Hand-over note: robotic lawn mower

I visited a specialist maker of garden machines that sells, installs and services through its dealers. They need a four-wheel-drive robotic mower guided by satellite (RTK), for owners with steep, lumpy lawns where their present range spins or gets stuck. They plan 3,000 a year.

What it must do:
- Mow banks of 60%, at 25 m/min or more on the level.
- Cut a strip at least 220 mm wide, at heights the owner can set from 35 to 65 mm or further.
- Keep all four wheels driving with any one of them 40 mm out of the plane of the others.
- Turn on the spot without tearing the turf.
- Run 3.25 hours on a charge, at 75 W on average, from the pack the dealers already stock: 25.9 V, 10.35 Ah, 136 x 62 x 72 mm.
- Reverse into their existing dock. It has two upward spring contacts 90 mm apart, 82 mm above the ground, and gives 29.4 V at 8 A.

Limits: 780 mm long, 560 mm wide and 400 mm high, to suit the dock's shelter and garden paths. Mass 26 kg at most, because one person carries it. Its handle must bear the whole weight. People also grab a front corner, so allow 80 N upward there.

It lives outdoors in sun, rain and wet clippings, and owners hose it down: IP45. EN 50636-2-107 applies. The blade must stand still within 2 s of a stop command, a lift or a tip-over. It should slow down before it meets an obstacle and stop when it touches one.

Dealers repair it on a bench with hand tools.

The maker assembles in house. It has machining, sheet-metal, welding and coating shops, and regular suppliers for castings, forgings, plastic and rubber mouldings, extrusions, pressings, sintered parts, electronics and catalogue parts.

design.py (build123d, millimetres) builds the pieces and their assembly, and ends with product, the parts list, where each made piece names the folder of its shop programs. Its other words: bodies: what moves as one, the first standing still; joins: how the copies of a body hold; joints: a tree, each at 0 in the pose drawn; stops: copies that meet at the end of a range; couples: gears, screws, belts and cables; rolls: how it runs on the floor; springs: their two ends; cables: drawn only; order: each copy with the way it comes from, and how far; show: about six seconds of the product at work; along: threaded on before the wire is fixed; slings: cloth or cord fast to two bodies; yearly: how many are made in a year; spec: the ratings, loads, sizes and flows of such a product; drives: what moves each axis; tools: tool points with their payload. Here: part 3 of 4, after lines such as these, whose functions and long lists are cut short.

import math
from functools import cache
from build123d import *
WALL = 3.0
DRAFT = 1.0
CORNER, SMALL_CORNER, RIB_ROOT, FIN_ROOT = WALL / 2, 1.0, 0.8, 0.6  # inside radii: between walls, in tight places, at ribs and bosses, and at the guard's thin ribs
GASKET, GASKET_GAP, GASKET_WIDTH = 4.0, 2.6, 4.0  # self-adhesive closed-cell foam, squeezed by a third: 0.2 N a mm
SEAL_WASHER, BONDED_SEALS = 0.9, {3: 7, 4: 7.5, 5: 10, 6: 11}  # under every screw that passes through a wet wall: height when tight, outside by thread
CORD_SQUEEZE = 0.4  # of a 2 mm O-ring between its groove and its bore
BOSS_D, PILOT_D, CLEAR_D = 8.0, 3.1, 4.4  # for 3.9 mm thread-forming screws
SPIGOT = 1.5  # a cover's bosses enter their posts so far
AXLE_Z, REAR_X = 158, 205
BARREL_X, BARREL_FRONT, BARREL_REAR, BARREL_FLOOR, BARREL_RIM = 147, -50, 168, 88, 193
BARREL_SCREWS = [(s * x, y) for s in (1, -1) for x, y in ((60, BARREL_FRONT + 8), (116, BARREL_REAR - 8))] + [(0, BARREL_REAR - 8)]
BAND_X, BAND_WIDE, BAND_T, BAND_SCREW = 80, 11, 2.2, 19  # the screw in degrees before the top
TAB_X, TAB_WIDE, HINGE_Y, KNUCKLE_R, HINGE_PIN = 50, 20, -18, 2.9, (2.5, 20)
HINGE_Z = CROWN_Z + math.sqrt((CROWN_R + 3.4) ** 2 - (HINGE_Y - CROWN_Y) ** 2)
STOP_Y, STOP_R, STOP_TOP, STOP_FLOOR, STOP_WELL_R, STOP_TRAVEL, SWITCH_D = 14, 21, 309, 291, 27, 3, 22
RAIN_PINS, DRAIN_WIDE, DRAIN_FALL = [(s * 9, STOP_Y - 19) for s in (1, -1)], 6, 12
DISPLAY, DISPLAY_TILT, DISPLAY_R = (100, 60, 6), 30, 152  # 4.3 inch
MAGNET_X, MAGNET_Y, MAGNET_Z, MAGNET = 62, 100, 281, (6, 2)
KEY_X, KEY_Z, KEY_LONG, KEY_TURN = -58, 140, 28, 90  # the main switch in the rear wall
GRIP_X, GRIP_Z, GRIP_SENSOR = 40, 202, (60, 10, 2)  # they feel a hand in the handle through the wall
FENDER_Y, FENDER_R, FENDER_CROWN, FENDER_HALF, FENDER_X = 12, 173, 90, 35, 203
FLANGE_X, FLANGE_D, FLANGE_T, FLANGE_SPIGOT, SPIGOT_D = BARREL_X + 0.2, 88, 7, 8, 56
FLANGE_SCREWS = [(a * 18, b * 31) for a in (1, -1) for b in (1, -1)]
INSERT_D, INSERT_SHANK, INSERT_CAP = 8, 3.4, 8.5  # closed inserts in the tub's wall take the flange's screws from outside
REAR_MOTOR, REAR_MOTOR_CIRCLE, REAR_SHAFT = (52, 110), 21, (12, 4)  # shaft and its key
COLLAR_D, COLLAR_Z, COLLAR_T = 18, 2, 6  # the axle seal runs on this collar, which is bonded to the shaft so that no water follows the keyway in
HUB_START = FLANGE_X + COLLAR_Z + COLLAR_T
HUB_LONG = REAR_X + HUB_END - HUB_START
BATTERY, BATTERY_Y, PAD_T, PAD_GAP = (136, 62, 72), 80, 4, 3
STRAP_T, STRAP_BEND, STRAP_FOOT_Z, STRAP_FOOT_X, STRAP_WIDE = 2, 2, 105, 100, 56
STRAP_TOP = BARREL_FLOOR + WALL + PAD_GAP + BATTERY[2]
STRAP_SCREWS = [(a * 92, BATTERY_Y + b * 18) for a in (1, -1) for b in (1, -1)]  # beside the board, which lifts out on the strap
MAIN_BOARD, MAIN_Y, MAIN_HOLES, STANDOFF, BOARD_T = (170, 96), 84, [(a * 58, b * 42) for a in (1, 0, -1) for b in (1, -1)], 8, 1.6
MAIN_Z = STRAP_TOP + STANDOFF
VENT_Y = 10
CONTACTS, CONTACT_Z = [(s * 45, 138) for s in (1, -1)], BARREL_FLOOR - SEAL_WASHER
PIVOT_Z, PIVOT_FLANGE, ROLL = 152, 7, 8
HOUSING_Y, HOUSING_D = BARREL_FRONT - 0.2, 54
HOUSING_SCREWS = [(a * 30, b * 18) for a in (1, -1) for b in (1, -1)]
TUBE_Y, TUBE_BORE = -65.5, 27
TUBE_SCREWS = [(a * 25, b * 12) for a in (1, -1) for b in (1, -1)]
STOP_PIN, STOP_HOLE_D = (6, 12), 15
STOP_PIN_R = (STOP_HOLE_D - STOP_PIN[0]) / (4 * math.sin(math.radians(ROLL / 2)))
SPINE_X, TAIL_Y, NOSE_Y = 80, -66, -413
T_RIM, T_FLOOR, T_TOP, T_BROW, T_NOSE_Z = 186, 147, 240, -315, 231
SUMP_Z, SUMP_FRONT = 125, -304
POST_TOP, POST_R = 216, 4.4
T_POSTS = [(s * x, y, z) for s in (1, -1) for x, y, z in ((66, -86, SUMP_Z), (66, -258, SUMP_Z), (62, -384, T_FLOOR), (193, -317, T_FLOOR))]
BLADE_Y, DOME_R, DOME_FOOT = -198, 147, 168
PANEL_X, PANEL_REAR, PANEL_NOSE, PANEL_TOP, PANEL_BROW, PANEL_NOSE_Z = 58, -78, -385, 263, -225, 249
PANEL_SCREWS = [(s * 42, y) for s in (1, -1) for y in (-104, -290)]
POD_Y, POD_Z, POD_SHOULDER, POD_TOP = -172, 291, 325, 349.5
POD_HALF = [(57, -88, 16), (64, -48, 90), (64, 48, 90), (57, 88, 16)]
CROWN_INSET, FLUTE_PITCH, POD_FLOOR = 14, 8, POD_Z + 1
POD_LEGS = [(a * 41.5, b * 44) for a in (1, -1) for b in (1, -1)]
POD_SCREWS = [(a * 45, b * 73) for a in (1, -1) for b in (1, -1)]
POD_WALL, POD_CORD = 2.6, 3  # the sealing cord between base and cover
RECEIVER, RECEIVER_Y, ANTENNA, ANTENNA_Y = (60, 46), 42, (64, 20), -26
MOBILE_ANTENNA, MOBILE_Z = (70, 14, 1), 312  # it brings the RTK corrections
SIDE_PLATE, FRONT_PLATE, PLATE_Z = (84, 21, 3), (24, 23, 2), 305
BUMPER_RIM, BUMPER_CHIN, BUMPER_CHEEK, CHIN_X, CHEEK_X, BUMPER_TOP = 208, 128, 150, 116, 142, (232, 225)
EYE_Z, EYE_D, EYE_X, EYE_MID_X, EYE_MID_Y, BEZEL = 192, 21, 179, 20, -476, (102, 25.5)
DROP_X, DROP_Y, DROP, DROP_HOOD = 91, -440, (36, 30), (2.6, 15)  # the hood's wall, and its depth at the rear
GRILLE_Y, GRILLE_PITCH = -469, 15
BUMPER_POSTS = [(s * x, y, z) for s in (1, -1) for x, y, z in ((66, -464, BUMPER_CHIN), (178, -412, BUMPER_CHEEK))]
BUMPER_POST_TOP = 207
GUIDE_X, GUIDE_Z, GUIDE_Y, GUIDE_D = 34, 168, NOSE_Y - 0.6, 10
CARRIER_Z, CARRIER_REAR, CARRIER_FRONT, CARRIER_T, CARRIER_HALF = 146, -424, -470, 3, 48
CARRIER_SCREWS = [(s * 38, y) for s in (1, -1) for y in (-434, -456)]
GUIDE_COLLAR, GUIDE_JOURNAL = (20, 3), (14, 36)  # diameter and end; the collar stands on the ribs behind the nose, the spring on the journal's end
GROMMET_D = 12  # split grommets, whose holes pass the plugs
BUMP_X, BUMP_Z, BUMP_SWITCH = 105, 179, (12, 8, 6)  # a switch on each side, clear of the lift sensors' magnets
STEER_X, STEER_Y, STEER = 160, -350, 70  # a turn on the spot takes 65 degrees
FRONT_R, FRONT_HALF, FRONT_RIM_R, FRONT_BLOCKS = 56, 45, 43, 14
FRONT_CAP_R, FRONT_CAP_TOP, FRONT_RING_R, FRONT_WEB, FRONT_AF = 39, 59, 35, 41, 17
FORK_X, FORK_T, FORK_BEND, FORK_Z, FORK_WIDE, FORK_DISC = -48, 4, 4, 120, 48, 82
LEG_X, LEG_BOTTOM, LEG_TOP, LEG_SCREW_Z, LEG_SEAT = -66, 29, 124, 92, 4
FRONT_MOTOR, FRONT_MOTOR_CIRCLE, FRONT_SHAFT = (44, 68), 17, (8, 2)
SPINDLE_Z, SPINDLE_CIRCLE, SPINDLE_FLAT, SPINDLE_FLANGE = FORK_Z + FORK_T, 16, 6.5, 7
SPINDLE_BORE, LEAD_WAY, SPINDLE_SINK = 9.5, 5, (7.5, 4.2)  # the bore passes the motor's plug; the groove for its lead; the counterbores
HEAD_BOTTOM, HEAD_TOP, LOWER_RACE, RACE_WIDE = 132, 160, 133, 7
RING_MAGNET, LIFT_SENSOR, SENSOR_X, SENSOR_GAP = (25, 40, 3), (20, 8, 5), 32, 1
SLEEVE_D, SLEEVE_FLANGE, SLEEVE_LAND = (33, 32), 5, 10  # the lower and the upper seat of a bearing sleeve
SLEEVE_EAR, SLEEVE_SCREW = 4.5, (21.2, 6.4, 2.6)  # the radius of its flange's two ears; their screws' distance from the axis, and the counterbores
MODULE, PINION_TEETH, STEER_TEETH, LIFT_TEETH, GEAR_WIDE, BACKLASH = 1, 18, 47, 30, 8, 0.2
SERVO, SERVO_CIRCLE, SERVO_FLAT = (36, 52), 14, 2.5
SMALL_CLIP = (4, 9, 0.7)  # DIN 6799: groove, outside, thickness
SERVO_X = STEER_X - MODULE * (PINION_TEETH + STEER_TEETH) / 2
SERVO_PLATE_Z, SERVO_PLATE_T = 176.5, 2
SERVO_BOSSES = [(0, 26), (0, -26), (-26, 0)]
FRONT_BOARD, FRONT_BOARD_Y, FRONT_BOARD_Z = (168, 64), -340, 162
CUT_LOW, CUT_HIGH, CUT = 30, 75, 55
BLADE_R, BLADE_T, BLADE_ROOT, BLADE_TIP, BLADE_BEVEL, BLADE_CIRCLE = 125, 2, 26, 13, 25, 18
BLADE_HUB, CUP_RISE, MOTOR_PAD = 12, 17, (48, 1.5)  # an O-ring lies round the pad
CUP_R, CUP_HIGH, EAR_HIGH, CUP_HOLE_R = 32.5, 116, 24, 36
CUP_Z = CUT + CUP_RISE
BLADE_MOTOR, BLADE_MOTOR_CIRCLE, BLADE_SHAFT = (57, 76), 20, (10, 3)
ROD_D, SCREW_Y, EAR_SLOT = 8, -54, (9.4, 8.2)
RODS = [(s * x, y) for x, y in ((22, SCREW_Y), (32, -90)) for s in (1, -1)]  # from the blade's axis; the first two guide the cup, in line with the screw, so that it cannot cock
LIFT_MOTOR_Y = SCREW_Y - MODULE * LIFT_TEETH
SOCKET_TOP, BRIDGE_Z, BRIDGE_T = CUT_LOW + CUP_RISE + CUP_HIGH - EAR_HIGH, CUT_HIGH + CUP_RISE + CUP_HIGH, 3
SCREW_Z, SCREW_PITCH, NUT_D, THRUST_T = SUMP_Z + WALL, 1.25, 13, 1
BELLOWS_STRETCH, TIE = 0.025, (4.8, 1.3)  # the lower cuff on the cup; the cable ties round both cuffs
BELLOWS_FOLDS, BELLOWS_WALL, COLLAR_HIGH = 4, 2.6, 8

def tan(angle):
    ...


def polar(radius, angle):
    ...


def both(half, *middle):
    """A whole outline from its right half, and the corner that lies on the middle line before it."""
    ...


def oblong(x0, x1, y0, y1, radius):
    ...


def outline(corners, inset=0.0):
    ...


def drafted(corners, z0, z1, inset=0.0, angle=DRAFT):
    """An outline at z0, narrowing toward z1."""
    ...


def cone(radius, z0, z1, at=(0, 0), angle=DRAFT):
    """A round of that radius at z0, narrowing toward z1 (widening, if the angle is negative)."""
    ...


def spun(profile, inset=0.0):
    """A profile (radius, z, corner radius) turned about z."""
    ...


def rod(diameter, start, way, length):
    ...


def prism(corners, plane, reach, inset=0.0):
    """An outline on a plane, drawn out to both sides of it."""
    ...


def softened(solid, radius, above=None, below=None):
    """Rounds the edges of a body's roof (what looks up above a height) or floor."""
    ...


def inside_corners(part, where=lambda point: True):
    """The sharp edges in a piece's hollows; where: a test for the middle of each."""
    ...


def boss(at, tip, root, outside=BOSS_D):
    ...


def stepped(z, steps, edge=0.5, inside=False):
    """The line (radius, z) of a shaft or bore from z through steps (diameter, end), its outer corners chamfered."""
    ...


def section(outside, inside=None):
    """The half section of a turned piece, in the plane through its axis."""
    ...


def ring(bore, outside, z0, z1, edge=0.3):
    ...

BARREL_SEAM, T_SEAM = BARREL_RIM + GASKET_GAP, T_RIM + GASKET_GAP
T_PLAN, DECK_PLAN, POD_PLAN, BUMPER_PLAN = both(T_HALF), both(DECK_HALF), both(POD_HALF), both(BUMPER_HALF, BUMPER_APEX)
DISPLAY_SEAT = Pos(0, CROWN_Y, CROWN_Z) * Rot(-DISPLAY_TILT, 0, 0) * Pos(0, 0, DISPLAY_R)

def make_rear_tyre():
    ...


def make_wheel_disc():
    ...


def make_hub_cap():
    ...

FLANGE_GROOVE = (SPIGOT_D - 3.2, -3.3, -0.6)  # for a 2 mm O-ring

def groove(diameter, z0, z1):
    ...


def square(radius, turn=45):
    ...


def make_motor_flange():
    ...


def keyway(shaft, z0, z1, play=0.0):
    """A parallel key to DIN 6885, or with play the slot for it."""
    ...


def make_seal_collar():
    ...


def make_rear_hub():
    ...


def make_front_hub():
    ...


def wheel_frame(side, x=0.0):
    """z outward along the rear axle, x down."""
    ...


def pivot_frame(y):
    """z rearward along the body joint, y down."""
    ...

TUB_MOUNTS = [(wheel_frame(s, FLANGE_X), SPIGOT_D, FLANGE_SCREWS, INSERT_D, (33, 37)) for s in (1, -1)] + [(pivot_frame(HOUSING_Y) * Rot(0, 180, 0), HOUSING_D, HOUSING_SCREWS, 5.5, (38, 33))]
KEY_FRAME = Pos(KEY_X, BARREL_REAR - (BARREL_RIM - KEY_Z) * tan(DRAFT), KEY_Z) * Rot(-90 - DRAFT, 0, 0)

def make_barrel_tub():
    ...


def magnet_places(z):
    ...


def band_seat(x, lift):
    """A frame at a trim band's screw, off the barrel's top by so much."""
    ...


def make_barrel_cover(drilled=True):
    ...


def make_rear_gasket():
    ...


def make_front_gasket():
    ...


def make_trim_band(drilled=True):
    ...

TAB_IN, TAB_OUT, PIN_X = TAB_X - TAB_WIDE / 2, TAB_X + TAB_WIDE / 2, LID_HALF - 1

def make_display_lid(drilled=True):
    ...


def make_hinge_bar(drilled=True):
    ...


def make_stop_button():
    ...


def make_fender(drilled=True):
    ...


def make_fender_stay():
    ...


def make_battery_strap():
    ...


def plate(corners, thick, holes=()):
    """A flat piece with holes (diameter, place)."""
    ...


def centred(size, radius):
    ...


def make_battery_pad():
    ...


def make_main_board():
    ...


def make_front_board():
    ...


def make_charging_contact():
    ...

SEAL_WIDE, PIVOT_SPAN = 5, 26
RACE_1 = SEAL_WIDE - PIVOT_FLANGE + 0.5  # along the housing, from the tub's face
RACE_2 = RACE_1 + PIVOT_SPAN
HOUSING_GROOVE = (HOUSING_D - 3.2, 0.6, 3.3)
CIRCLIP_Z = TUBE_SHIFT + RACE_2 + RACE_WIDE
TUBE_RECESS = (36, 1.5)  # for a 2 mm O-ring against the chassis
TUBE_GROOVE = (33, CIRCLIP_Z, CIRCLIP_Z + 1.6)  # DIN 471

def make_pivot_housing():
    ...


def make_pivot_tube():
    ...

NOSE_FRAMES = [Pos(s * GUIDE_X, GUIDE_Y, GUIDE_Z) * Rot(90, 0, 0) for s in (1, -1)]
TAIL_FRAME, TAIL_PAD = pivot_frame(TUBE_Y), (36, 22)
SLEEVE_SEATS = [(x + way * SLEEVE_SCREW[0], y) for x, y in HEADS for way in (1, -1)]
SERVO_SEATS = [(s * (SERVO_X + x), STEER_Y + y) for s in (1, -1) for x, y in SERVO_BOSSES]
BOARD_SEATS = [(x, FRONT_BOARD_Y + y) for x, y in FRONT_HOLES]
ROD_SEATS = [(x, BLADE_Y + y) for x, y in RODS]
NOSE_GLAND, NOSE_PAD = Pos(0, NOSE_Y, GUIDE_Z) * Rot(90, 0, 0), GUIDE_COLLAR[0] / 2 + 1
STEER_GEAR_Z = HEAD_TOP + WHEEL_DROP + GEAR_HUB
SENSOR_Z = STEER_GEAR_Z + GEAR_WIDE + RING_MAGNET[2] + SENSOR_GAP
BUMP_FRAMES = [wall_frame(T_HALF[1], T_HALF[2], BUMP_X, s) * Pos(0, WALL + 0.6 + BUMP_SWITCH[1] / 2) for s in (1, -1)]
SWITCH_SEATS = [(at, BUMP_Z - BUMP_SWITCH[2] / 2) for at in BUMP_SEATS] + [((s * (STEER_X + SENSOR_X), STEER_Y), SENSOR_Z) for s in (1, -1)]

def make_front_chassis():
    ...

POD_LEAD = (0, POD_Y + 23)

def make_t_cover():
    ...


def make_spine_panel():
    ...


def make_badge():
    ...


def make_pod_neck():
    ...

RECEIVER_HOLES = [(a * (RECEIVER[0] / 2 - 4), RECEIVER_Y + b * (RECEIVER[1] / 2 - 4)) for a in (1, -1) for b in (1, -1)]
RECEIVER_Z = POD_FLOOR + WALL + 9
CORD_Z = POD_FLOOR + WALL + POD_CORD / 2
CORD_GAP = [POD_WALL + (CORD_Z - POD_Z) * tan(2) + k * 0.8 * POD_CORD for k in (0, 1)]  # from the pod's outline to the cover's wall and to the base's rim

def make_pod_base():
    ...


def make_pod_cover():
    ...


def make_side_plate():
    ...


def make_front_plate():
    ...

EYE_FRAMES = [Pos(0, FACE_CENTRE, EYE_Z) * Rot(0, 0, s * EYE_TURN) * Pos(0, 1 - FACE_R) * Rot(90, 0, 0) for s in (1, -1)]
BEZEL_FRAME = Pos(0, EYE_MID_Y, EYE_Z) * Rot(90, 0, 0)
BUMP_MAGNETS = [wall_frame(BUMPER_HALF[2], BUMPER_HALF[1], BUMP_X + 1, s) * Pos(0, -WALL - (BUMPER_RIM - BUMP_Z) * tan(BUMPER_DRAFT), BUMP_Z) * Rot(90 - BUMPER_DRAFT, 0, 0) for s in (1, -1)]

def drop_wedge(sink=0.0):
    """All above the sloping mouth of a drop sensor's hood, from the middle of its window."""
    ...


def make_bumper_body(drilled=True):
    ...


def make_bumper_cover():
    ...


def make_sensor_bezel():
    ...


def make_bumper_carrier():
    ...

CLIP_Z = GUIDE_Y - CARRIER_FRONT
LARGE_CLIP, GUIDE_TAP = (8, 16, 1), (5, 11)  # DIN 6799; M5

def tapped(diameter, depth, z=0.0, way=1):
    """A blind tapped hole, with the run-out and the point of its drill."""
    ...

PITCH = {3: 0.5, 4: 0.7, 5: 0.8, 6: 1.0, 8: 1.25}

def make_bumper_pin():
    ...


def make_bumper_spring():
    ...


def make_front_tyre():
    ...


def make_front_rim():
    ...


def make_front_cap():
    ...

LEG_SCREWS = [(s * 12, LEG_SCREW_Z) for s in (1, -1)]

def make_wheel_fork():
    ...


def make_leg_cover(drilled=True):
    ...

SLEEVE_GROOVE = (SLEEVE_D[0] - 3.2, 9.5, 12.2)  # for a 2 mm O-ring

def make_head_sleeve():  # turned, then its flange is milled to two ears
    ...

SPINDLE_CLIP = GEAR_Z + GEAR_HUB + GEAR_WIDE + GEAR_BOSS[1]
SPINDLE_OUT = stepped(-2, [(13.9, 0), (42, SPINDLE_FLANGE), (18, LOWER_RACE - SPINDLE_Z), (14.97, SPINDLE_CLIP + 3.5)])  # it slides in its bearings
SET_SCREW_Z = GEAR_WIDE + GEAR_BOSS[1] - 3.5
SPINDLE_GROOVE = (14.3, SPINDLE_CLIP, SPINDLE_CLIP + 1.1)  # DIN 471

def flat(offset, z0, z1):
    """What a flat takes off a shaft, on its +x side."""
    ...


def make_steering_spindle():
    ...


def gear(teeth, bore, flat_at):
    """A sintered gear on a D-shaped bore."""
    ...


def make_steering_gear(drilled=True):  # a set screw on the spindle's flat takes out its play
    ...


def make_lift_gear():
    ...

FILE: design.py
def make_pinion():  # set on its flat with retaining compound
    return gear(PINION_TEETH, 6.08, SERVO_FLAT + 0.04)


SERVO_HOLES = [(12.2, (0, 0))] + [(3.4, (0, s * SERVO_CIRCLE)) for s in (1, -1)]
SERVO_PLATE = [(-32, -10, 5), (-5, -31, 4), (6, -31, 4), (11, -16, 4), (11, 16, 4), (6, 31, 4), (-5, 31, 4), (-32, 10, 5)]
SERVO_PLATE_HOLES = SERVO_HOLES + [(CLEAR_D, at) for at in SERVO_BOSSES]


def make_steering_plate():
    return plate(SERVO_PLATE, SERVO_PLATE_T, SERVO_PLATE_HOLES)


# ---------------------------------------------------------------- cutter and lift
BRIDGE = both([(RODS[2][0] + 10, LIFT_MOTOR_Y - 20, 8), (RODS[0][0] + 7, SCREW_Y + 13, 8)])

BRIDGE_HOLES = [(4.5, at) for at in RODS] + [(8, (0, SCREW_Y))] + [(d, (y, LIFT_MOTOR_Y + x)) for d, (x, y) in SERVO_HOLES]
EARS = [(ROD_D + 0.1, RODS[0]), (NUT_D, (0, SCREW_Y))]  # reamed; the ear on the second rod has a slot, and only keeps the cup from turning


def make_lift_bridge():
    return plate(BRIDGE, BRIDGE_T, BRIDGE_HOLES)


def cup_body(wall):
    return cone(CUP_R - wall, wall, CUP_HIGH, angle=-0.5)


def make_motor_cup(drilled=True):
    low = CUP_HIGH - EAR_HIGH
    shelf = both([(RODS[0][0] + 9, SCREW_Y - 10, 8), (28, 8, 0)])
    with BuildPart() as cup:
        add([cup_body(0), drafted(shelf, CUP_HIGH, CUP_HIGH - WALL, 0, 2)])
        for diameter, (x, y) in EARS + [(EAR_SLOT[0], RODS[1])]:
            add(boss((x, y), low, CUP_HIGH - 1, diameter + 5))
            add(Rot(0, 0, math.degrees(math.atan2(y, x))) * drafted(oblong(CUP_R - 1, math.hypot(x, y) - diameter / 2 - 1, -1.2, 1.2, 0), CUP_HIGH - 1, low + 1))
        add(softened(cup_body(WALL), CORNER, below=CUP_HIGH), mode=Mode.SUBTRACT)
        fillet(inside_corners(cup.part), SMALL_CORNER)
        add(cone(MOTOR_PAD[0] / 2, WALL, WALL + MOTOR_PAD[1]))
        add([cone(d / 2, low, CUP_HIGH, at, 0) if drilled else cone(d / 2 - 0.7, low, CUP_HIGH, at, -0.6) for d, at in EARS], mode=Mode.SUBTRACT)
        add(Pos(RODS[1]) * drafted(centred(EAR_SLOT, ROD_D / 2), low, CUP_HIGH, 0, -0.6), mode=Mode.SUBTRACT)
        Hole(12.6)
        with Locations(*square(BLADE_MOTOR_CIRCLE)):
            Hole(2.25)
    return cup.part


ROD_LONG, ROD_TAP = BRIDGE_Z - SUMP_Z - WALL, (4, 11)
ROD_OUT = stepped(0, [(ROD_D, ROD_LONG)])


def make_guide_rod():
    with BuildPart() as guide:
        revolve(section(ROD_OUT), Axis.Z)
        add([tapped(*ROD_TAP), tapped(*ROD_TAP, ROD_LONG, -1)], mode=Mode.SUBTRACT)
    return guide.part


LIFT_GEAR_Z = BRIDGE_Z + BRIDGE_T + 2.5
SCREW_THREAD = (SOCKET_TOP - 3.5 - SCREW_Z, BRIDGE_Z - THRUST_T - 0.4 - SCREW_Z)
SCREW_CLIP = LIFT_GEAR_Z + GEAR_WIDE - SCREW_Z
SCREW_OUT = stepped(0, [(5.94, SCREW_THREAD[0]), (8, SCREW_THREAD[1]), (5.94, SCREW_CLIP + 2.5)])
SCREW_GROOVE = (SMALL_CLIP[0], SCREW_CLIP, SCREW_CLIP + SMALL_CLIP[2] + 0.05)
NUT_OUT = stepped(-2, [(NUT_D + 4, 0), (NUT_D + 0.08, 14)])
NUT_IN = stepped(-2, [(8, 14)], 0, True)


def make_lead_screw():
    with BuildPart() as screw:
        revolve(section(SCREW_OUT), Axis.Z)
        add([flat(SERVO_FLAT, LIFT_GEAR_Z - SCREW_Z, SCREW_OUT[-1][1]), groove(*SCREW_GROOVE)], mode=Mode.SUBTRACT)
    return screw.part


def make_lead_nut():  # knurled where it sits in the cup
    with BuildPart() as nut:
        revolve(section(NUT_OUT, NUT_IN), Axis.Z)
    return nut.part


def bellows_line():
    """The inside of the bellows, from the cup's foot up to the chassis' collar."""
    top, low, high = SUMP_Z - CUP_Z, CUP_R * (1 - BELLOWS_STRETCH), CUP_HOLE_R + WALL - 0.1
    step = (top - 2 * COLLAR_HIGH - 2) / (2 * BELLOWS_FOLDS)
    folds = [(high + 9 if k % 2 else high - 1, COLLAR_HIGH + 1 + k * step) for k in range(1, 2 * BELLOWS_FOLDS)]
    return [(low, 0), (low + 0.07, COLLAR_HIGH), *folds, (high, top - COLLAR_HIGH - 1), (high + 0.07, top)]


def make_bellows():
    line = bellows_line()
    with BuildPart() as bellows:
        add(spun(line[::-1] + [(r + BELLOWS_WALL, z) for r, z in line]))
    return bellows.part


def make_bellows_tie(end):
    """A cable tie, drawn tight round the bellows' lower (0) or upper (-1) cuff."""
    radius, z = bellows_line()[end]
    radius, z = radius + BELLOWS_WALL - 0.3, z - 1.5 - TIE[0] if end else z + 1.5
    with BuildPart() as tie:
        add(ring(2 * radius, 2 * (radius + TIE[1]), z, z + TIE[0], 0.2))
        with Locations((0, radius + 3, z + TIE[0] / 2)):
            Box(7, 5, TIE[0] + 1.6)
    return tie.part


BLADE_HUB_OUT = stepped(-BLADE_T + 0.2, [(19.9, 0), (48, BLADE_HUB)])
BLADE_HUB_IN = stepped(-BLADE_T + 0.2, [(BLADE_SHAFT[0], BLADE_HUB)], 0.3, True)
BLADE_CORNER = math.sqrt(BLADE_R**2 - BLADE_TIP**2)


def turned_by(point, angle):
    return (*polar(math.hypot(*point[:2]), math.degrees(math.atan2(point[1], point[0])) + angle), *point[2:])


BLADE_PLAN = [turned_by(corner, 90 * k) for k in range(4) for corner in ((BLADE_CORNER, -BLADE_TIP, 0), (BLADE_CORNER, BLADE_TIP, 0), (BLADE_ROOT, BLADE_ROOT, 12))]
BLADE_HOLES = [(20, (0, 0))] + [(5.5, at) for at in square(BLADE_CIRCLE, 0)]
BLADE_EDGE = [(BLADE_CORNER + k * (BLADE_ROOT - BLADE_CORNER), -BLADE_TIP - k * (BLADE_ROOT - BLADE_TIP)) for k in (0.65, -0.1)]  # the ground part of a leading edge; the blade turns clockwise from above


def make_blade_hub():
    with BuildPart() as hub:
        revolve(section(BLADE_HUB_OUT, BLADE_HUB_IN), Axis.Z)
        add(keyway(BLADE_SHAFT, -BLADE_T, BLADE_HUB, 0.1), mode=Mode.SUBTRACT)
        with Locations(*square(BLADE_CIRCLE, 0)):
            Hole(2.5)
    return hub.part


def make_blade():
    start, end = (Vector(p) for p in BLADE_EDGE)
    way = (end - start).normalized()
    across = Plane(start - way * 0.5, x_dir=(-way.Y, way.X, 0), z_dir=way)
    bevel = Solid.extrude(across * Face(outline([(-1, 0), (0, 0), (3 / tan(BLADE_BEVEL), 3), (-1, 3)])), end - start + way)
    with BuildPart() as blade:
        add(plate(BLADE_PLAN, BLADE_T, BLADE_HOLES))
        add([Rot(0, 0, 90 * k) * bevel for k in range(4)], mode=Mode.SUBTRACT)
    return blade.part


# ---------------------------------------------------------------- bought parts
NUT_HIGH, TERMINAL_T, TERMINAL_REACH = {3: 2.4, 6: 5.2}, 0.6, 1.7  # by thread; the barrel's offset in diameters


def make_screw(name):
    """A standard screw: the shank points to -z from the face under its head."""
    standard, size = name.split()[:2]
    d, long = (float(v) for v in size.lstrip("M").split("x"))
    tip, head = 0.12 * d, {3: 5.5, 4: 7, 5: 8.5, 6: 10}.get(d) if standard == "ISO4762" else 1.9 * d
    top = {"ISO4762": [(head / 2, 0.9 * d), (0.45 * head, d)], "ISO7380": [(head / 2, 0.08 * d), (0.86 * d, 0.22 * d), (0.39 * d, 0.55 * d)], "TAPPING": [(head / 2, 0.48 * d), (0.63 * d, 0.83 * d)]}[standard]
    point = [(0.1 * d, -long), (d / 2, 0.8 * d - long)] if standard == "TAPPING" else [(d / 2 - tip, -long), (d / 2, tip - long)]
    with BuildPart() as screw:
        revolve(section(point + [(d / 2, 0), (head / 2, 0)] + top), Axis.Z)
        with BuildSketch(Plane.XY.offset(top[-1][1])):
            RegularPolygon(0.4 * d if standard == "ISO4762" else 0.31 * d, 6, major_radius=False)
        extrude(amount=-top[-1][1] * 0.55, mode=Mode.SUBTRACT)
    return screw.part


def make_countersunk_screw(d, long):
    """A thread-forming screw to ISO 7050: the shank points to -z from the face of its head."""
    with BuildPart() as screw:
        revolve(section([(0.1 * d, -long), (d / 2, 0.8 * d - long), (d / 2, -0.1 - 0.45 * d), (0.95 * d, -0.1)]), Axis.Z)
        with BuildSketch():
            RegularPolygon(0.31 * d, 6, major_radius=False)
        extrude(amount=-0.45 * d, mode=Mode.SUBTRACT)
    return screw.part


def make_set_screw(d, long):
    with BuildPart() as screw:
        revolve(section([(0.39 * d, -long), (d / 2, 0.12 * d - long), (d / 2, 0)]), Axis.Z)
        with BuildSketch():
            RegularPolygon(d / 4, 6, major_radius=False)
        extrude(amount=-d / 2, mode=Mode.SUBTRACT)
    return screw.part


def make_ring(bore, outside, wide, edge=0.3):
    """A washer, seal, circlip or one ring of a ball bearing, standing on z = 0."""
    with BuildPart() as part:
        add(ring(bore, outside, 0, wide, min(edge, wide / 5, (outside - bore) / 8)))
    return part.part


def make_bearing(bore, outside, wide):
    split = bore + 0.32 * (outside - bore)
    return make_ring(bore, split, wide), make_ring(split + 0.1, outside, wide)


def make_round(*steps, start=0.0, bore=None, edge=0.3):
    """A bought part that is turned: steps of (diameter, end)."""
    with BuildPart() as part:
        revolve(section(stepped(start, steps, edge), bore and stepped(start, [(bore, steps[-1][1])], 0, True)), Axis.Z)
    return part.part


def make_block(size, radius=1.5):
    return plate(centred(size, radius), size[2])


def make_nut(thread, across, high):
    with BuildPart() as nut:
        with BuildSketch():
            RegularPolygon(across / 2, 6, major_radius=False)
            Circle(thread / 2, mode=Mode.SUBTRACT)
        extrude(amount=high)
    return nut.part


def make_bonded_seal(thread):
    return Pos(0, 0, -0.15) * make_ring(thread, BONDED_SEALS[round(thread)], SEAL_WASHER + 0.3)


def make_ring_terminal(thread):
    """A ring terminal, its barrel bent upright on +y."""
    with BuildPart() as terminal:
        with BuildSketch():
            Circle(0.9 * thread)
            with Locations((0, TERMINAL_REACH * thread / 2)):
                SlotCenterToCenter(TERMINAL_REACH * thread, 0.9 * thread, rotation=90)
            Circle(0.53 * thread, mode=Mode.SUBTRACT)
        extrude(amount=TERMINAL_T)
        add(rod(0.8 * thread, (0, TERMINAL_REACH * thread, 0), (0, 0, 1), 2 * thread))
    return terminal.part


def make_pod_cord():
    path = outline(POD_PLAN, sum(CORD_GAP) / 2)
    with BuildPart() as cord:
        with BuildSketch(Plane(path @ 0, z_dir=path % 0)) as round_cord:
            Circle(POD_CORD / 2)
        sweep(round_cord.sketch, path)
    return cord.part


def make_o_ring(bore, cord=2):
    with BuildPart() as seal:
        Torus((bore + cord) / 2, cord / 2)
    return seal.part


def make_e_clip(bore, outside, thick):
    with BuildPart() as clip:
        with BuildSketch():
            Circle(outside / 2)
            Circle(bore / 2, mode=Mode.SUBTRACT)
            with Locations((0, -outside / 2)):
                Rectangle(0.86 * bore, outside, mode=Mode.SUBTRACT)
        extrude(amount=thick)
    return clip.part


def make_circlip(bore, outside, thick):
    with BuildPart() as clip:
        with BuildSketch():
            Circle(outside / 2)
            Circle(bore / 2, mode=Mode.SUBTRACT)
            with Locations((bore / 2, 0)):
                Rectangle(bore / 2, bore / 8, mode=Mode.SUBTRACT)
        extrude(amount=thick)
    return clip.part


def taps(places, d, z0, z1):
    return [{"male": False, "d": d, "pitch": PITCH[d], "from": [*at, z0], "to": [*at, z1]} for at in places]


def make_motor(steps, start, threads, room):
    """A motor's case, with its tapped holes and the room (diameter, from, to) in which its output turns."""
    with BuildPart() as case:
        add(make_round(*steps, start=start, edge=0.8))
        add([cone(t["d"] / 2, t["from"][2], t["to"][2], t["from"], 0) for t in threads] + [cone(room[0] / 2, *room[1:], angle=0)], mode=Mode.SUBTRACT)
    return case.part


def make_key(shaft, long):
    """A parallel key to DIN 6885 A, where it lies in its shaft."""
    diameter, key = shaft
    with BuildPart() as part:
        with BuildSketch(Plane.YZ.offset(diameter / 2 - 0.6 * key)):
            SlotOverall(long, key, rotation=90)
        extrude(amount=key)
    return part.part


def make_output(steps, start, key, threads):
    """A motor's output shaft, with the seat for its key and the tapped hole in its end."""
    with BuildPart() as output:
        add(make_round(*steps, start=start))
        add(key, mode=Mode.SUBTRACT)
        add([cone(t["d"] / 2, t["from"][2], t["to"][2], t["from"], 0) for t in threads], mode=Mode.SUBTRACT)
    return output.part


REAR_END, FRONT_FACE, BLADE_FACE = HUB_START - FLANGE_X + HUB_LONG - 1, FORK_X + FRONT_MOTOR[1], CUP_RISE + WALL + MOTOR_PAD[1]
REAR_TAPS, REAR_END_TAP = taps(square(REAR_MOTOR_CIRCLE), 4, -FLANGE_SPIGOT, -FLANGE_SPIGOT - 12), taps([(0, 0)], 6, REAR_END, REAR_END - 14)
FRONT_TAPS, FRONT_END_TAP = taps(square(FRONT_MOTOR_CIRCLE), 4, FORK_X, FORK_X + 9), taps([(0, 0)], 4, FRONT_WEB - 1, FRONT_WEB - 11)
BLADE_TAPS, BLADE_END_TAP = taps(square(BLADE_MOTOR_CIRCLE), 4, BLADE_FACE, BLADE_FACE + 9), taps([(0, 0)], 5, 1, 13)
KEYS = {"Rear": (32, REAR_SHAFT, 36), "Front": (FRONT_FACE + 9, FRONT_SHAFT, 12), "Blade": (8, BLADE_SHAFT, 10)}  # middle, shaft, length
PINION_Z = -5.5 - GEAR_WIDE  # from the servo's face
SERVO_TAPS = taps([at for _, at in SERVO_HOLES[1:]], 3, 0, 8)


def make_rear_gearmotor():
    (d, long), face = REAR_MOTOR, -FLANGE_SPIGOT
    return (make_motor([(d - 3, face - long / 2), (d, face), (31.95, face + 2)], face - long, REAR_TAPS, (17.4, face - 10, face + 2)),
            make_output([(16, face + 2), (REAR_SHAFT[0], REAR_END)], face - 10, Pos(0, 0, KEYS["Rear"][0]) * make_key(*KEYS["Rear"][1:]), REAR_END_TAP))


def make_front_gearmotor():
    return (make_motor([(19.8, FORK_X), (FRONT_MOTOR[0], FRONT_FACE)], FORK_X - 3, FRONT_TAPS, (12.1, FRONT_FACE - 12, FRONT_FACE)),
            make_output([(12, FRONT_FACE + 2), (FRONT_SHAFT[0], FRONT_WEB - 1)], FRONT_FACE - 12, Pos(0, 0, KEYS["Front"][0]) * make_key(*KEYS["Front"][1:]), FRONT_END_TAP))


def make_blade_motor():
    hub_top = BLADE_T + BLADE_HUB
    return (make_motor([(25, BLADE_FACE), (BLADE_MOTOR[0], BLADE_FACE + BLADE_MOTOR[1])], CUP_RISE + 0.5, BLADE_TAPS, (14.1, CUP_RISE, BLADE_FACE + 30)),
            make_output([(BLADE_SHAFT[0], hub_top), (14, BLADE_FACE + 30)], 1, Pos(0, 0, KEYS["Blade"][0]) * make_key(*KEYS["Blade"][1:]), BLADE_END_TAP))


def make_servo():
    with BuildPart() as shaft:
        add(make_round((6, 12), start=PINION_Z - 2.5))
        add([flat(SERVO_FLAT, PINION_Z - 2.5, PINION_Z + GEAR_WIDE), groove(SMALL_CLIP[0], PINION_Z - SMALL_CLIP[2] - 0.05, PINION_Z)], mode=Mode.SUBTRACT)
    return make_motor([(12, 0), (SERVO[0], SERVO[1])], -2, SERVO_TAPS, (6.1, -2, 12)), shaft.part


def make_stop_switch():
    """Body and plunger; z = 0 is the panel's face."""
    with BuildPart() as body:
        add(make_round((20, -16), (SWITCH_D, 0), (26, 2), start=-34))
        add([cone(5.1, -12, 2, angle=0), cone(6.6, -12 - STOP_TRAVEL, -10, angle=0)], mode=Mode.SUBTRACT)
    return body.part, make_round((13, -10), (10, STOP_TOP - 3 - STOP_FLOOR), start=-12)


def make_key_switch():
    """Body and key; z = 0 is the panel's face."""
    with BuildPart() as body:
        add(make_round((20, -16), (SWITCH_D, 0), (27, 3), start=-KEY_LONG))
        add([cone(4.05, -14, 3, angle=0), cone(5.6, -14, -11, angle=0)], mode=Mode.SUBTRACT)
    with BuildPart() as key:
        add(make_round((11, -11), (8, 6), start=-14))
        add(prism(oblong(-12, 12, 5, 23, 5), Plane.XZ, 2))
    return body.part, key.part


INSERT_TAP = taps([(0, 0)], 5, -INSERT_SHANK, INSERT_CAP - 1.5)


def make_flange_insert():
    """z = 0 is the face under its flange; the closed end points to +z."""
    with BuildPart() as insert:
        add(make_round((INSERT_D + 0.08, 0), (12, 1.5), (INSERT_D, INSERT_CAP), start=-INSERT_SHANK))
        add(cone(2.5, -INSERT_SHANK, INSERT_CAP - 1.5, angle=0), mode=Mode.SUBTRACT)
    return insert.part


def make_eye():
    """An ultrasonic sensor in its rubber sleeve, looking along z."""
    with BuildPart() as eye:
        add(make_round((EYE_D + 0.6, 0), start=-20))
        add(ring(15, 18.6, -1.2, 0, 0), mode=Mode.SUBTRACT)
    return eye.part


def make_drop_sensor():
    with BuildPart() as sensor:
        add(plate(centred((DROP[0] + 5, DROP[1] + 5), 5), 14))
        add(drafted(centred(DROP, 4), 0, -30, 0.1, 0) & Pos(0, 0, -WALL) * drop_wedge(3))
    return sensor.part


def make_bump_switch():
    return plate(centred(BUMP_SWITCH, 1), BUMP_SWITCH[2], [(3.2, (0, 0))])


def make_lift_sensor():
    """Its hole is on the axis, and it reaches out along -x."""
    return plate(oblong(4 - LIFT_SENSOR[0], 4, -LIFT_SENSOR[1] / 2, LIFT_SENSOR[1] / 2, 1), LIFT_SENSOR[2], [(3.2, (0, 0))])


def make_receiver():
    with BuildPart() as receiver:
        add(plate(centred(RECEIVER, 2), BOARD_T, [(3.2, (x, y - RECEIVER_Y)) for x, y in RECEIVER_HOLES]))
        with Locations((-11, 0, BOARD_T), (11, 0, BOARD_T)):
            Box(18, 23, 3, align=(Align.CENTER, Align.CENTER, Align.MIN))
    return receiver.part


# ---------------------------------------------------------------- where things stand
SIDES = (1, -1)
UP = Rot(180, 0, 0)  # a screw that is driven from below
FLANGES = [wheel_frame(s, FLANGE_X) for s in SIDES]
WHEELS = [wheel_frame(s, REAR_X) for s in SIDES]
FENDERS = [Pos(s * FENDER_X, FENDER_Y, AXLE_Z) * Rot(0, 0, 90 - 90 * s) for s in SIDES]
UNITS = [Pos(s * STEER_X, STEER_Y) * Rot(0, 0, 90 - 90 * s) for s in SIDES]
SPINDLES = [unit * Rot(0, 0, 180) for unit in UNITS]  # x toward the leg
LIFT_SENSORS = [unit * Pos(SENSOR_X, 0, SENSOR_Z) for unit in UNITS]
FRONTS = [unit * Pos(0, 0, FRONT_R) * Rot(0, 90, 0) for unit in UNITS]
LEGS = [unit * Plane((FORK_X - FORK_T, 0, 0), x_dir=(0, -1, 0), z_dir=(-1, 0, 0)).location for unit in UNITS]
SERVOS = [unit * Pos(SERVO_X - STEER_X, 0, SERVO_PLATE_Z + SERVO_PLATE_T) for unit in UNITS] + [Pos(0, BLADE_Y + LIFT_MOTOR_Y, BRIDGE_Z) * Rot(0, 0, 90) * UP]
HOUSING, CUTTER, POD = pivot_frame(HOUSING_Y), Pos(0, BLADE_Y, CUT), Pos(0, POD_Y)
LEAD = Pos(0, BLADE_Y + SCREW_Y)
CONTACT_TERMINALS = [Pos(*at, BARREL_FLOOR + WALL + NUT_HIGH[6]) for at in CONTACTS]
RAIN_TERMINALS = [Pos(*at, STOP_FLOOR - WALL - NUT_HIGH[3]) * Rot(0, 0, 90 * s) * UP for at, s in zip(RAIN_PINS, SIDES)]
GRIPS = [Pos(s * GRIP_X, BARREL_REAR - WALL - (GRIP_Z - BARREL_SEAM) * tan(DRAFT), GRIP_Z) * Rot(90 + DRAFT, 0, 0) for s in SIDES]
MOBILE_SEAT = POD * Pos(POD_HALF[1][0] - POD_WALL - (MOBILE_Z - POD_Z) * tan(2), 0, MOBILE_Z) * Rot(0, 0, -90) * Rot(92, 0, 0)
GEAR_CLIPS = [servo * Pos(0, 0, PINION_Z - SMALL_CLIP[2]) for servo in SERVOS] + [LEAD * Pos(0, 0, SCREW_Z + SCREW_CLIP)]


def on_wall(frame, at, plan_face, rim, wall):
    """The seat of a screw on the inside of a drafted wall: plan_face is how far the frame stands outside the wall's outline at its rim."""
    height = (frame * Pos(at)).position.Z
    return frame * Pos(*at, -plan_face - wall - (rim - height) * tan(DRAFT)) * UP


INSERTS = [on_wall(place, at, FLANGE_X - BARREL_X, BARREL_RIM, WALL + 0.08) for place in FLANGES for at in FLANGE_SCREWS]
WALL_SEATS = {"Housing screw": [on_wall(TUB_MOUNTS[2][0], at, BARREL_FRONT - HOUSING_Y, BARREL_RIM, WALL) for at in HOUSING_SCREWS],
              "Tube screw": [on_wall(TAIL_FRAME, at, TUBE_Y - TAIL_Y, T_RIM, WALL + 0.2) for at in TUBE_SCREWS],
              "Pin screw": [on_wall(frame, (0, 0), NOSE_Y - GUIDE_Y, T_RIM, WALL + 0.2) for frame in NOSE_FRAMES]}
SMALL_SEATS = {"Cover screw": [Pos(x, y, POST_TOP - WALL) * UP for x, y, _ in T_POSTS], "Panel screw": [Pos(*at, T_TOP - WALL) * UP for at in PANEL_SCREWS],
               "Rod screw": [Pos(*at, SUMP_Z) * UP for at in ROD_SEATS], "Rear motor screw": [place * Pos(*at, FLANGE_T) for place in FLANGES for at in square(REAR_MOTOR_CIRCLE)],
               "Barrel screw": [Pos(*at, BARREL_RIM - SPIGOT - WALL) * UP for at in BARREL_SCREWS]}
TINY_SEATS = {"Rain electrode": [Pos(*at, STOP_FLOOR) for at in RAIN_PINS], "Pod screw": [POD * Pos(*at, POD_FLOOR) * UP for at in POD_SCREWS]}

FASTENERS = {"Flange screw": "ISO4762 M5x16", "Tyre screw": "TAPPING 3.9x13", "Rear motor screw": "ISO4762 M4x25", "Rear wheel screw": "ISO4762 M6x16", "Stay screw": "ISO7380 M4x10", "Fender screw": "ISO7380 M3x6",
             "Barrel screw": "TAPPING 3.9x16", "Strap screw": "TAPPING 3.9x13", "Main board screw": "ISO7380 M3x6", "Rain electrode": "ISO7380 M3x10", "Housing screw": "ISO4762 M5x12",
             "Tube screw": "ISO4762 M5x12", "Cover screw": "TAPPING 3.9x16", "Panel screw": "TAPPING 3.9x16", "Pod leg screw": "TAPPING 3.9x16", "Pod screw": "TAPPING 2.9x13",
             "Receiver screw": "TAPPING 2.9x9.5", "Sleeve screw": "TAPPING 2.9x9.5", "Switch screw": "TAPPING 2.9x13", "Front board screw": "TAPPING 2.9x9.5", "Plate screw": "TAPPING 3.9x13", "Servo screw": "ISO7380 M3x8", "Spindle screw": "ISO4762 M4x8",
             "Front motor screw": "ISO7380 M4x10", "Leg screw": "ISO7380 M4x8", "Front wheel screw": "ISO4762 M4x12", "Rod screw": "ISO7380 M4x12", "Blade motor screw": "ISO7380 M4x10",
             "Blade screw": "ISO4762 M5x12", "Blade hub screw": "ISO4762 M5x12", "Pin screw": "ISO4762 M5x12", "Carrier screw": "TAPPING 3.9x13", "Bumper screw": "TAPPING 3.9x16"}

if __name__ == "__main__":
    screws = {name: make_screw(size) for name, size in FASTENERS.items()}
    rear_tyre, wheel_disc, hub_cap, rear_hub, motor_flange = make_rear_tyre(), make_wheel_disc(), make_hub_cap(), make_rear_hub(), make_motor_flange()
    fender, fender_stay, trim_band, contact, side_plate = make_fender(), make_fender_stay(), make_trim_band(), make_charging_contact(), make_side_plate()
    front_tyre, front_rim, front_cap, front_hub, wheel_fork, leg_cover = make_front_tyre(), make_front_rim(), make_front_cap(), make_front_hub(), make_wheel_fork(), make_leg_cover()
    spindle, steering_gear, steering_plate, pinion, guide_rod = make_steering_spindle(), make_steering_gear(), make_steering_plate(), make_pinion(), make_guide_rod()
    bumper_pin, bumper_spring, eye, magnet = make_bumper_pin(), make_bumper_spring(), make_eye(), make_round(MAGNET, edge=0.15)
    sealed = {name: [seat * Pos(0, 0, SEAL_WASHER) * screws[name] for seat in seats] for name, seats in (WALL_SEATS | SMALL_SEATS | TINY_SEATS).items()}
    seals = {thread: make_bonded_seal(thread) for thread in BONDED_SEALS}
    head_sleeve, lift_gear, bump_switch = make_head_sleeve(), make_lift_gear(), make_bump_switch()
    grommet = make_round((GROMMET_D + 1.2, -WALL), (GROMMET_D, 0), (GROMMET_D + 3, 1.5), start=-WALL - 1.5, bore=4)
    keys = {name: make_key(*key[1:]) for name, key in KEYS.items()}
    (rear_motor, rear_shaft), seal_collar = make_rear_gearmotor(), make_seal_collar()
    front_motor, front_shaft = make_front_gearmotor()
    blade_motor, blade_shaft = make_blade_motor()
    servo, servo_shaft = make_servo()
    (stop_switch, stop_plunger), (key_switch, safety_key) = make_stop_switch(), make_key_switch()
    flange_insert, lift_sensor, band_screw, set_screw = make_flange_insert(), make_lift_sensor(), make_countersunk_screw(2.9, 9.5), make_set_screw(4, 5)
    axle_inner, axle_outer = make_bearing(12, 28, 8)
    pivot_inner, pivot_outer = make_bearing(35, 47, RACE_WIDE)
    head_inner, head_outer = make_bearing(15, 28, RACE_WIDE)
    pivot_races = [HOUSING * Pos(0, 0, z) for z in (RACE_1, RACE_2)]
    head_races = [unit * Pos(0, 0, z) for unit in UNITS for z in (LOWER_RACE, HEAD_TOP - RACE_WIDE)]
    plate_x = POD_HALF[1][0] - (PLATE_Z - POD_Z) * tan(2)

    assembly = Compound(children=[
        make_front_chassis(),  # Front chassis-1
        Pos(0, 0, T_RIM - GASKET / 4) * make_front_gasket(),  # Front gasket-1
        make_t_cover(),  # T cover-1
        *sealed["Cover screw"],  # Cover screw
        make_spine_panel(),  # Spine panel-1
        *sealed["Panel screw"],  # Panel screw
        make_badge(),  # Badge-1
        Pos(0, FRONT_BOARD_Y, FRONT_BOARD_Z) * make_front_board(),  # Front board-1
        *[Pos(*at, FRONT_BOARD_Z + BOARD_T) * screws["Front board screw"] for at in BOARD_SEATS],  # Front board screw
        *[frame * Pos(0, 0, BUMP_Z - BUMP_SWITCH[2] / 2) * bump_switch for frame in BUMP_FRAMES],  # Bump switch
        *[place * lift_sensor for place in LIFT_SENSORS],  # Lift sensor
        *[Pos(*at, z + high) * screws["Switch screw"] for (at, z), high in zip(SWITCH_SEATS, [BUMP_SWITCH[2]] * 2 + [LIFT_SENSOR[2]] * 2)],  # Switch screw
        *[place * grommet for place in (NOSE_GLAND * Pos(0, 0, -0.4), Pos(*POD_LEAD, T_TOP), Pos(*POD_LEAD, POD_FLOOR + WALL))],  # Grommet

        POD * make_pod_neck(),  # Pod neck-1
        POD * make_pod_base(),  # Pod base-1
        POD * Pos(0, 0, CORD_Z) * make_pod_cord(),  # Pod cord-1
        POD * make_pod_cover(),  # Pod cover-1
        *[POD * Rot(0, 0, 90 * s) * Pos(0, -plate_x, PLATE_Z) * Rot(88, 0, 0) * side_plate for s in SIDES],  # Side plate
        POD * Pos(0, POD_HALF[0][1] + (PLATE_Z - POD_Z) * tan(2), PLATE_Z) * Rot(88, 0, 0) * make_front_plate(),  # Front plate-1
        *[POD * Pos(*at, PANEL_TOP - WALL) * UP * screws["Pod leg screw"] for at in POD_LEGS],  # Pod leg screw
        *sealed["Pod screw"],  # Pod screw
        POD * Pos(0, ANTENNA_Y, POD_FLOOR + WALL) * make_round(ANTENNA, edge=2),  # Antenna-1
        MOBILE_SEAT * make_block(MOBILE_ANTENNA),  # Mobile antenna-1
        POD * Pos(0, RECEIVER_Y, RECEIVER_Z) * make_receiver(),  # Receiver-1
        *[POD * Pos(*at, RECEIVER_Z + BOARD_T) * screws["Receiver screw"] for at in RECEIVER_HOLES],  # Receiver screw

        *[Pos(*at, SUMP_Z + WALL) * guide_rod for at in ROD_SEATS],  # Guide rod
        *(sealed["Rod screw"] + [Pos(*at, BRIDGE_Z + BRIDGE_T) * screws["Rod screw"] for at in ROD_SEATS]),  # Rod screw
        Pos(0, BLADE_Y, BRIDGE_Z) * make_lift_bridge(),  # Lift bridge-1
        LEAD * Pos(0, 0, BRIDGE_Z) * UP * make_round((8, 0), (12, THRUST_T), start=-BRIDGE_T, bore=6),  # Lead screw bush-1
        LEAD * Pos(0, 0, SCREW_Z) * make_lead_screw(),  # Lead screw-1
        *[place * lift_gear for place in (LEAD * Pos(0, 0, LIFT_GEAR_Z), SERVOS[2] * Pos(0, 0, PINION_Z))],  # Lift gear
        LEAD * Pos(0, 0, CUP_Z + CUP_HIGH - EAR_HIGH) * make_lead_nut(),  # Lead nut-1
        Pos(0, BLADE_Y, CUP_Z) * make_motor_cup(),  # Motor cup-1
        Pos(0, BLADE_Y, CUP_Z) * make_bellows(),  # Bellows-1

        Pos(0, BLADE_Y, CUP_Z) * make_bellows_tie(0),  # Lower tie-1
        Pos(0, BLADE_Y, CUP_Z) * make_bellows_tie(-1),  # Upper tie-1
        CUTTER * Pos(0, 0, BLADE_FACE - MOTOR_PAD[1] / 2) * make_o_ring(MOTOR_PAD[0]),  # Cup O-ring-1
        CUTTER * blade_motor,  # Blade motor-1
        CUTTER * blade_shaft,  # Blade motor shaft-1
        CUTTER * Pos(0, 0, KEYS["Blade"][0]) * keys["Blade"],  # Blade key-1
        *[CUTTER * Pos(*at, CUP_RISE) * UP * screws["Blade motor screw"] for at in square(BLADE_MOTOR_CIRCLE)],  # Blade motor screw
        CUTTER * Pos(0, 0, BLADE_T) * make_blade_hub(),  # Blade hub-1
        CUTTER * Pos(0, 0, -1.8) * make_ring(5.3, 15, 2),  # Blade washer-1
        CUTTER * Pos(0, 0, -1.8) * UP * screws["Blade hub screw"],  # Blade hub screw-1
        CUTTER * make_blade(),  # Blade-1
        *[CUTTER * Pos(at) * UP * screws["Blade screw"] for at in square(BLADE_CIRCLE, 0)],  # Blade screw

        *[place * servo for place in SERVOS],  # Servo
        *[place * servo_shaft for place in SERVOS],  # Servo shaft
        *[place * Pos(0, 0, PINION_Z) * pinion for place in SERVOS[:2]],  # Pinion
        *[place * make_e_clip(*SMALL_CLIP) for place in GEAR_CLIPS],  # Gear clip
        *[place * Pos(*at, -t) * UP * screws["Servo screw"] for place, t in zip(SERVOS, (SERVO_PLATE_T, SERVO_PLATE_T, BRIDGE_T)) for _, at in SERVO_HOLES[1:]],  # Servo screw
        *[place * Pos(0, 0, -SERVO_PLATE_T) * steering_plate for place in SERVOS[:2]],  # Steering plate
        *[Pos(*at, SERVO_PLATE_Z + SERVO_PLATE_T) * screws["Plate screw"] for at in SERVO_SEATS],  # Plate screw
        *[unit * Pos(0, 0, HEAD_BOTTOM) * head_sleeve for unit in UNITS],  # Head sleeve
        *[unit * Pos(0, 0, HEAD_BOTTOM + sum(SLEEVE_GROOVE[1:]) / 2) * make_o_ring(SLEEVE_D[0] - 4 + CORD_SQUEEZE) for unit in UNITS],  # Sleeve O-ring
        *[Pos(*at, HEAD_BOTTOM + SLEEVE_SCREW[2]) * UP * screws["Sleeve screw"] for at in SLEEVE_SEATS],  # Sleeve screw
        *[place * head_inner for place in head_races],  # Head bearing inner
        *[place * head_outer for place in head_races],  # Head bearing outer
        *[unit * Pos(0, 0, LOWER_RACE + RACE_WIDE + 1) * make_ring(14.9, 25, 5) for unit in UNITS],  # Head seal
        *[place * Pos(0, 0, SPINDLE_Z) * spindle for place in SPINDLES],  # Steering spindle
        *[place * Pos(0, 0, STEER_GEAR_Z) * steering_gear for place in SPINDLES],  # Steering gear
        *[place * Pos(SPINDLE_FLAT + 5, 0, STEER_GEAR_Z + SET_SCREW_Z) * Rot(0, 90, 0) * set_screw for place in SPINDLES],  # Gear screw
        *[unit * Pos(0, 0, STEER_GEAR_Z + GEAR_WIDE) * make_ring(*RING_MAGNET) for unit in UNITS],  # Ring magnet
        *[place * Pos(0, 0, SPINDLE_Z + SPINDLE_CLIP) * make_circlip(SPINDLE_GROOVE[0], 19, 1) for place in SPINDLES],  # Spindle circlip
        *[unit * Pos(0, 0, SPINDLE_Z + SPINDLE_OUT[-1][1]) * make_round((SPINDLE_BORE + 1.1, 0), (13, 1.5), start=-8, bore=4) for unit in UNITS],  # Cable bung
        *[unit * wheel_fork for unit in UNITS],  # Wheel fork
        *[unit * Pos(*at, SPINDLE_Z + SPINDLE_FLANGE - SPINDLE_SINK[1]) * screws["Spindle screw"] for unit in UNITS for at in square(SPINDLE_CIRCLE)],  # Spindle screw
        *[place * leg_cover for place in LEGS],  # Leg cover
        *[place * Pos(*at, LEG_SEAT) * screws["Leg screw"] for place in LEGS for at in LEG_SCREWS],  # Leg screw
        *[place * front_motor for place in FRONTS],  # Front gearmotor
        *[place * front_shaft for place in FRONTS],  # Front motor shaft
        *[place * Pos(0, 0, KEYS["Front"][0]) * keys["Front"] for place in FRONTS],  # Front key
        *[place * Pos(*at, FORK_X - FORK_T) * UP * screws["Front motor screw"] for place in FRONTS for at in square(FRONT_MOTOR_CIRCLE)],  # Front motor screw
        *[place * Pos(0, 0, FRONT_FACE + 2) * front_hub for place in FRONTS],  # Front hub
        *[place * front_rim for place in FRONTS],  # Front rim
        *[place * front_tyre for place in FRONTS],  # Front tyre
        *[place * Pos(0, 0, FRONT_WEB + WALL) * make_ring(4.3, 12, 1) for place in FRONTS],  # Front washer
        *[place * Pos(0, 0, FRONT_WEB + WALL + 1) * screws["Front wheel screw"] for place in FRONTS],  # Front wheel screw
        *[place * front_cap for place in FRONTS],  # Front cap

        *[frame * bumper_pin for frame in NOSE_FRAMES],  # Bumper pin
        *sealed["Pin screw"],  # Pin screw
        *[frame * Pos(0, 0, GUIDE_JOURNAL[1]) * bumper_spring for frame in NOSE_FRAMES],  # Bumper spring
        *[frame * Pos(0, 0, CLIP_Z) * make_e_clip(*LARGE_CLIP) for frame in NOSE_FRAMES],  # Bumper clip
        make_bumper_body(),  # Bumper body-1
        make_bumper_cover(),  # Bumper cover-1
        *[Pos(x, y, BUMPER_POST_TOP - WALL) * UP * screws["Bumper screw"] for x, y, _ in BUMPER_POSTS],  # Bumper screw
        make_bumper_carrier(),  # Bumper carrier-1
        *[Pos(*at, CARRIER_Z + CARRIER_T) * screws["Carrier screw"] for at in CARRIER_SCREWS],  # Carrier screw
        BEZEL_FRAME * make_sensor_bezel(),  # Sensor bezel-1
        *[place * eye for place in [BEZEL_FRAME * Pos(s * EYE_MID_X, 0, 4) for s in SIDES] + EYE_FRAMES],  # Ultrasonic sensor
        *[Pos(s * DROP_X, DROP_Y, BUMPER_CHIN + WALL) * make_drop_sensor() for s in SIDES],  # Drop sensor
        Pos(0, GRILLE_Y, BUMPER_CHIN + WALL) * make_block((106, 14, 9)),  # Grass sensor-1

        TAIL_FRAME * make_pivot_tube(),  # Pivot tube-1
        TAIL_FRAME * Pos(0, 0, TUBE_RECESS[1] / 2) * make_o_ring(TUBE_RECESS[0] - 4),  # Tube O-ring-1
        *sealed["Tube screw"],  # Tube screw
        TAIL_FRAME * Pos(0, STOP_PIN_R, 1) * make_round(STOP_PIN),  # Stop pin-1
        TAIL_FRAME * Pos(0, 0, CIRCLIP_Z) * make_circlip(TUBE_GROOVE[0], 40, 1.5),  # Pivot circlip-1
        *[place * pivot_inner for place in pivot_races],  # Pivot bearing inner
        *[place * pivot_outer for place in pivot_races],  # Pivot bearing outer
        HOUSING * Pos(0, 0, -PIVOT_FLANGE) * make_ring(38, 47, SEAL_WIDE),  # Pivot seal-1
        HOUSING * make_pivot_housing(),  # Pivot housing-1
        HOUSING * Pos(0, 0, sum(HOUSING_GROOVE[1:]) / 2) * make_o_ring(HOUSING_D - 4 + CORD_SQUEEZE),  # Housing O-ring-1
        *sealed["Housing screw"],  # Housing screw

        make_barrel_tub(),  # Barrel tub-1
        Pos(0, 0, BARREL_RIM - GASKET / 4) * make_rear_gasket(),  # Rear gasket-1
        make_barrel_cover(),  # Barrel cover-1
        *sealed["Barrel screw"],  # Barrel screw
        *[Pos(s * BAND_X, 0) * trim_band for s in SIDES],  # Trim band
        *[band_seat(s * BAND_X, BAND_T) * band_screw for s in SIDES],  # Band screw
        *[place * make_block(GRIP_SENSOR) for place in GRIPS],  # Handle sensor
        make_hinge_bar(),  # Hinge bar-1
        make_display_lid(),  # Display lid-1
        *[Pos(s * PIN_X, HINGE_Y, HINGE_Z) * Rot(0, -90 * s, 0) * make_round(HINGE_PIN) for s in SIDES],  # Hinge pin
        *[place * magnet for place in [Pos(at) for z in (MAGNET_Z - MAGNET[1], MAGNET_Z + 0.2) for at in magnet_places(z)] + BUMP_MAGNETS],  # Magnet
        DISPLAY_SEAT * make_block(DISPLAY, 2),  # Touchscreen-1
        Pos(0, STOP_Y, STOP_FLOOR) * stop_switch,  # Stop switch-1
        Pos(0, STOP_Y, STOP_FLOOR) * stop_plunger,  # Stop plunger-1
        KEY_FRAME * key_switch,  # Key switch-1
        KEY_FRAME * safety_key,  # Safety key-1
        *[place * Pos(0, 0, -WALL - 3) * make_nut(SWITCH_D, 25, 3) for place in (Pos(0, STOP_Y, STOP_FLOOR), KEY_FRAME)],  # Switch nut
        Pos(0, STOP_Y, STOP_TOP) * make_stop_button(),  # Stop button-1
        *sealed["Rain electrode"],  # Rain electrode
        *[place * Pos(0, 0, z) * make_nut(3, 5.5, NUT_HIGH[3]) for z in (-NUT_HIGH[3], TERMINAL_T) for place in RAIN_TERMINALS],  # Electrode nut
        *[place * make_ring_terminal(3) for place in RAIN_TERMINALS],  # Electrode terminal
        Pos(0, BATTERY_Y, BARREL_FLOOR + WALL + PAD_GAP - PAD_T + 0.5) * make_battery_pad(),  # Battery pad-1
        Pos(0, BATTERY_Y, STRAP_TOP - BATTERY[2]) * make_block(BATTERY, 6),  # Battery-1
        Pos(0, BATTERY_Y) * make_battery_strap(),  # Battery strap-1
        *[Pos(*at, STRAP_FOOT_Z + STRAP_T) * screws["Strap screw"] for at in STRAP_SCREWS],  # Strap screw
        *[Pos(x, MAIN_Y + y, STRAP_TOP) * make_ring(3, 4.2, STANDOFF, 0) for x, y in MAIN_HOLES],  # Standoff
        Pos(0, MAIN_Y, MAIN_Z) * make_main_board(),  # Main board-1
        *[Pos(x, MAIN_Y + y, MAIN_Z + BOARD_T) * screws["Main board screw"] for x, y in MAIN_HOLES],  # Main board screw
        *[Pos(*at, CONTACT_Z) * contact for at in CONTACTS],  # Charging contact
        *[Pos(*at, CONTACT_Z) * seals[6] for at in CONTACTS],  # Contact seal
        *[place * Pos(0, 0, z) * make_nut(6, 10, NUT_HIGH[6]) for z in (-NUT_HIGH[6], TERMINAL_T) for place in CONTACT_TERMINALS],  # Contact nut
        *[place * make_ring_terminal(6) for place in CONTACT_TERMINALS],  # Contact terminal
        Pos(0, VENT_Y, BARREL_FLOOR) * make_round((17, 0), (12, 9), start=-4),  # Vent plug-1
        Pos(0, VENT_Y, BARREL_FLOOR + WALL) * make_nut(12, 15, 4),  # Vent nut-1

        *[place * motor_flange for place in FLANGES],  # Motor flange
        *[place * Pos(0, 0, sum(FLANGE_GROOVE[1:]) / 2) * make_o_ring(SPIGOT_D - 4 + CORD_SQUEEZE) for place in FLANGES],  # Flange O-ring
        *[place * flange_insert for place in INSERTS],  # Flange insert
        *[place * Pos(*at, FLANGE_T) * screws["Flange screw"] for place in FLANGES for at in FLANGE_SCREWS],  # Flange screw
        *[seat * seals[5] for seats in WALL_SEATS.values() for seat in seats],  # Sealing washer
        *[seat * seals[4] for seats in SMALL_SEATS.values() for seat in seats],  # Small sealing washer
        *[seat * seals[3] for seats in TINY_SEATS.values() for seat in seats],  # Tiny sealing washer
        *[place * rear_motor for place in FLANGES],  # Rear gearmotor
        *[place * rear_shaft for place in FLANGES],  # Rear motor shaft
        *[place * Pos(0, 0, KEYS["Rear"][0]) * keys["Rear"] for place in FLANGES],  # Rear key
        *sealed["Rear motor screw"],  # Rear motor screw
        *[place * Pos(0, 0, 2 - FLANGE_SPIGOT) * axle_inner for place in FLANGES],  # Axle bearing inner
        *[place * Pos(0, 0, 2 - FLANGE_SPIGOT) * axle_outer for place in FLANGES],  # Axle bearing outer
        *[place * Pos(0, 0, FLANGE_T - 4) * make_ring(COLLAR_D, 24, 4) for place in FLANGES],  # Axle seal
        *[place * Pos(0, 0, COLLAR_Z) * seal_collar for place in FLANGES],  # Seal collar
        *[wheel_frame(s, HUB_START) * rear_hub for s in SIDES],  # Rear hub
        *[place * wheel_disc for place in WHEELS],  # Wheel disc
        *[place * rear_tyre for place in WHEELS],  # Rear tyre
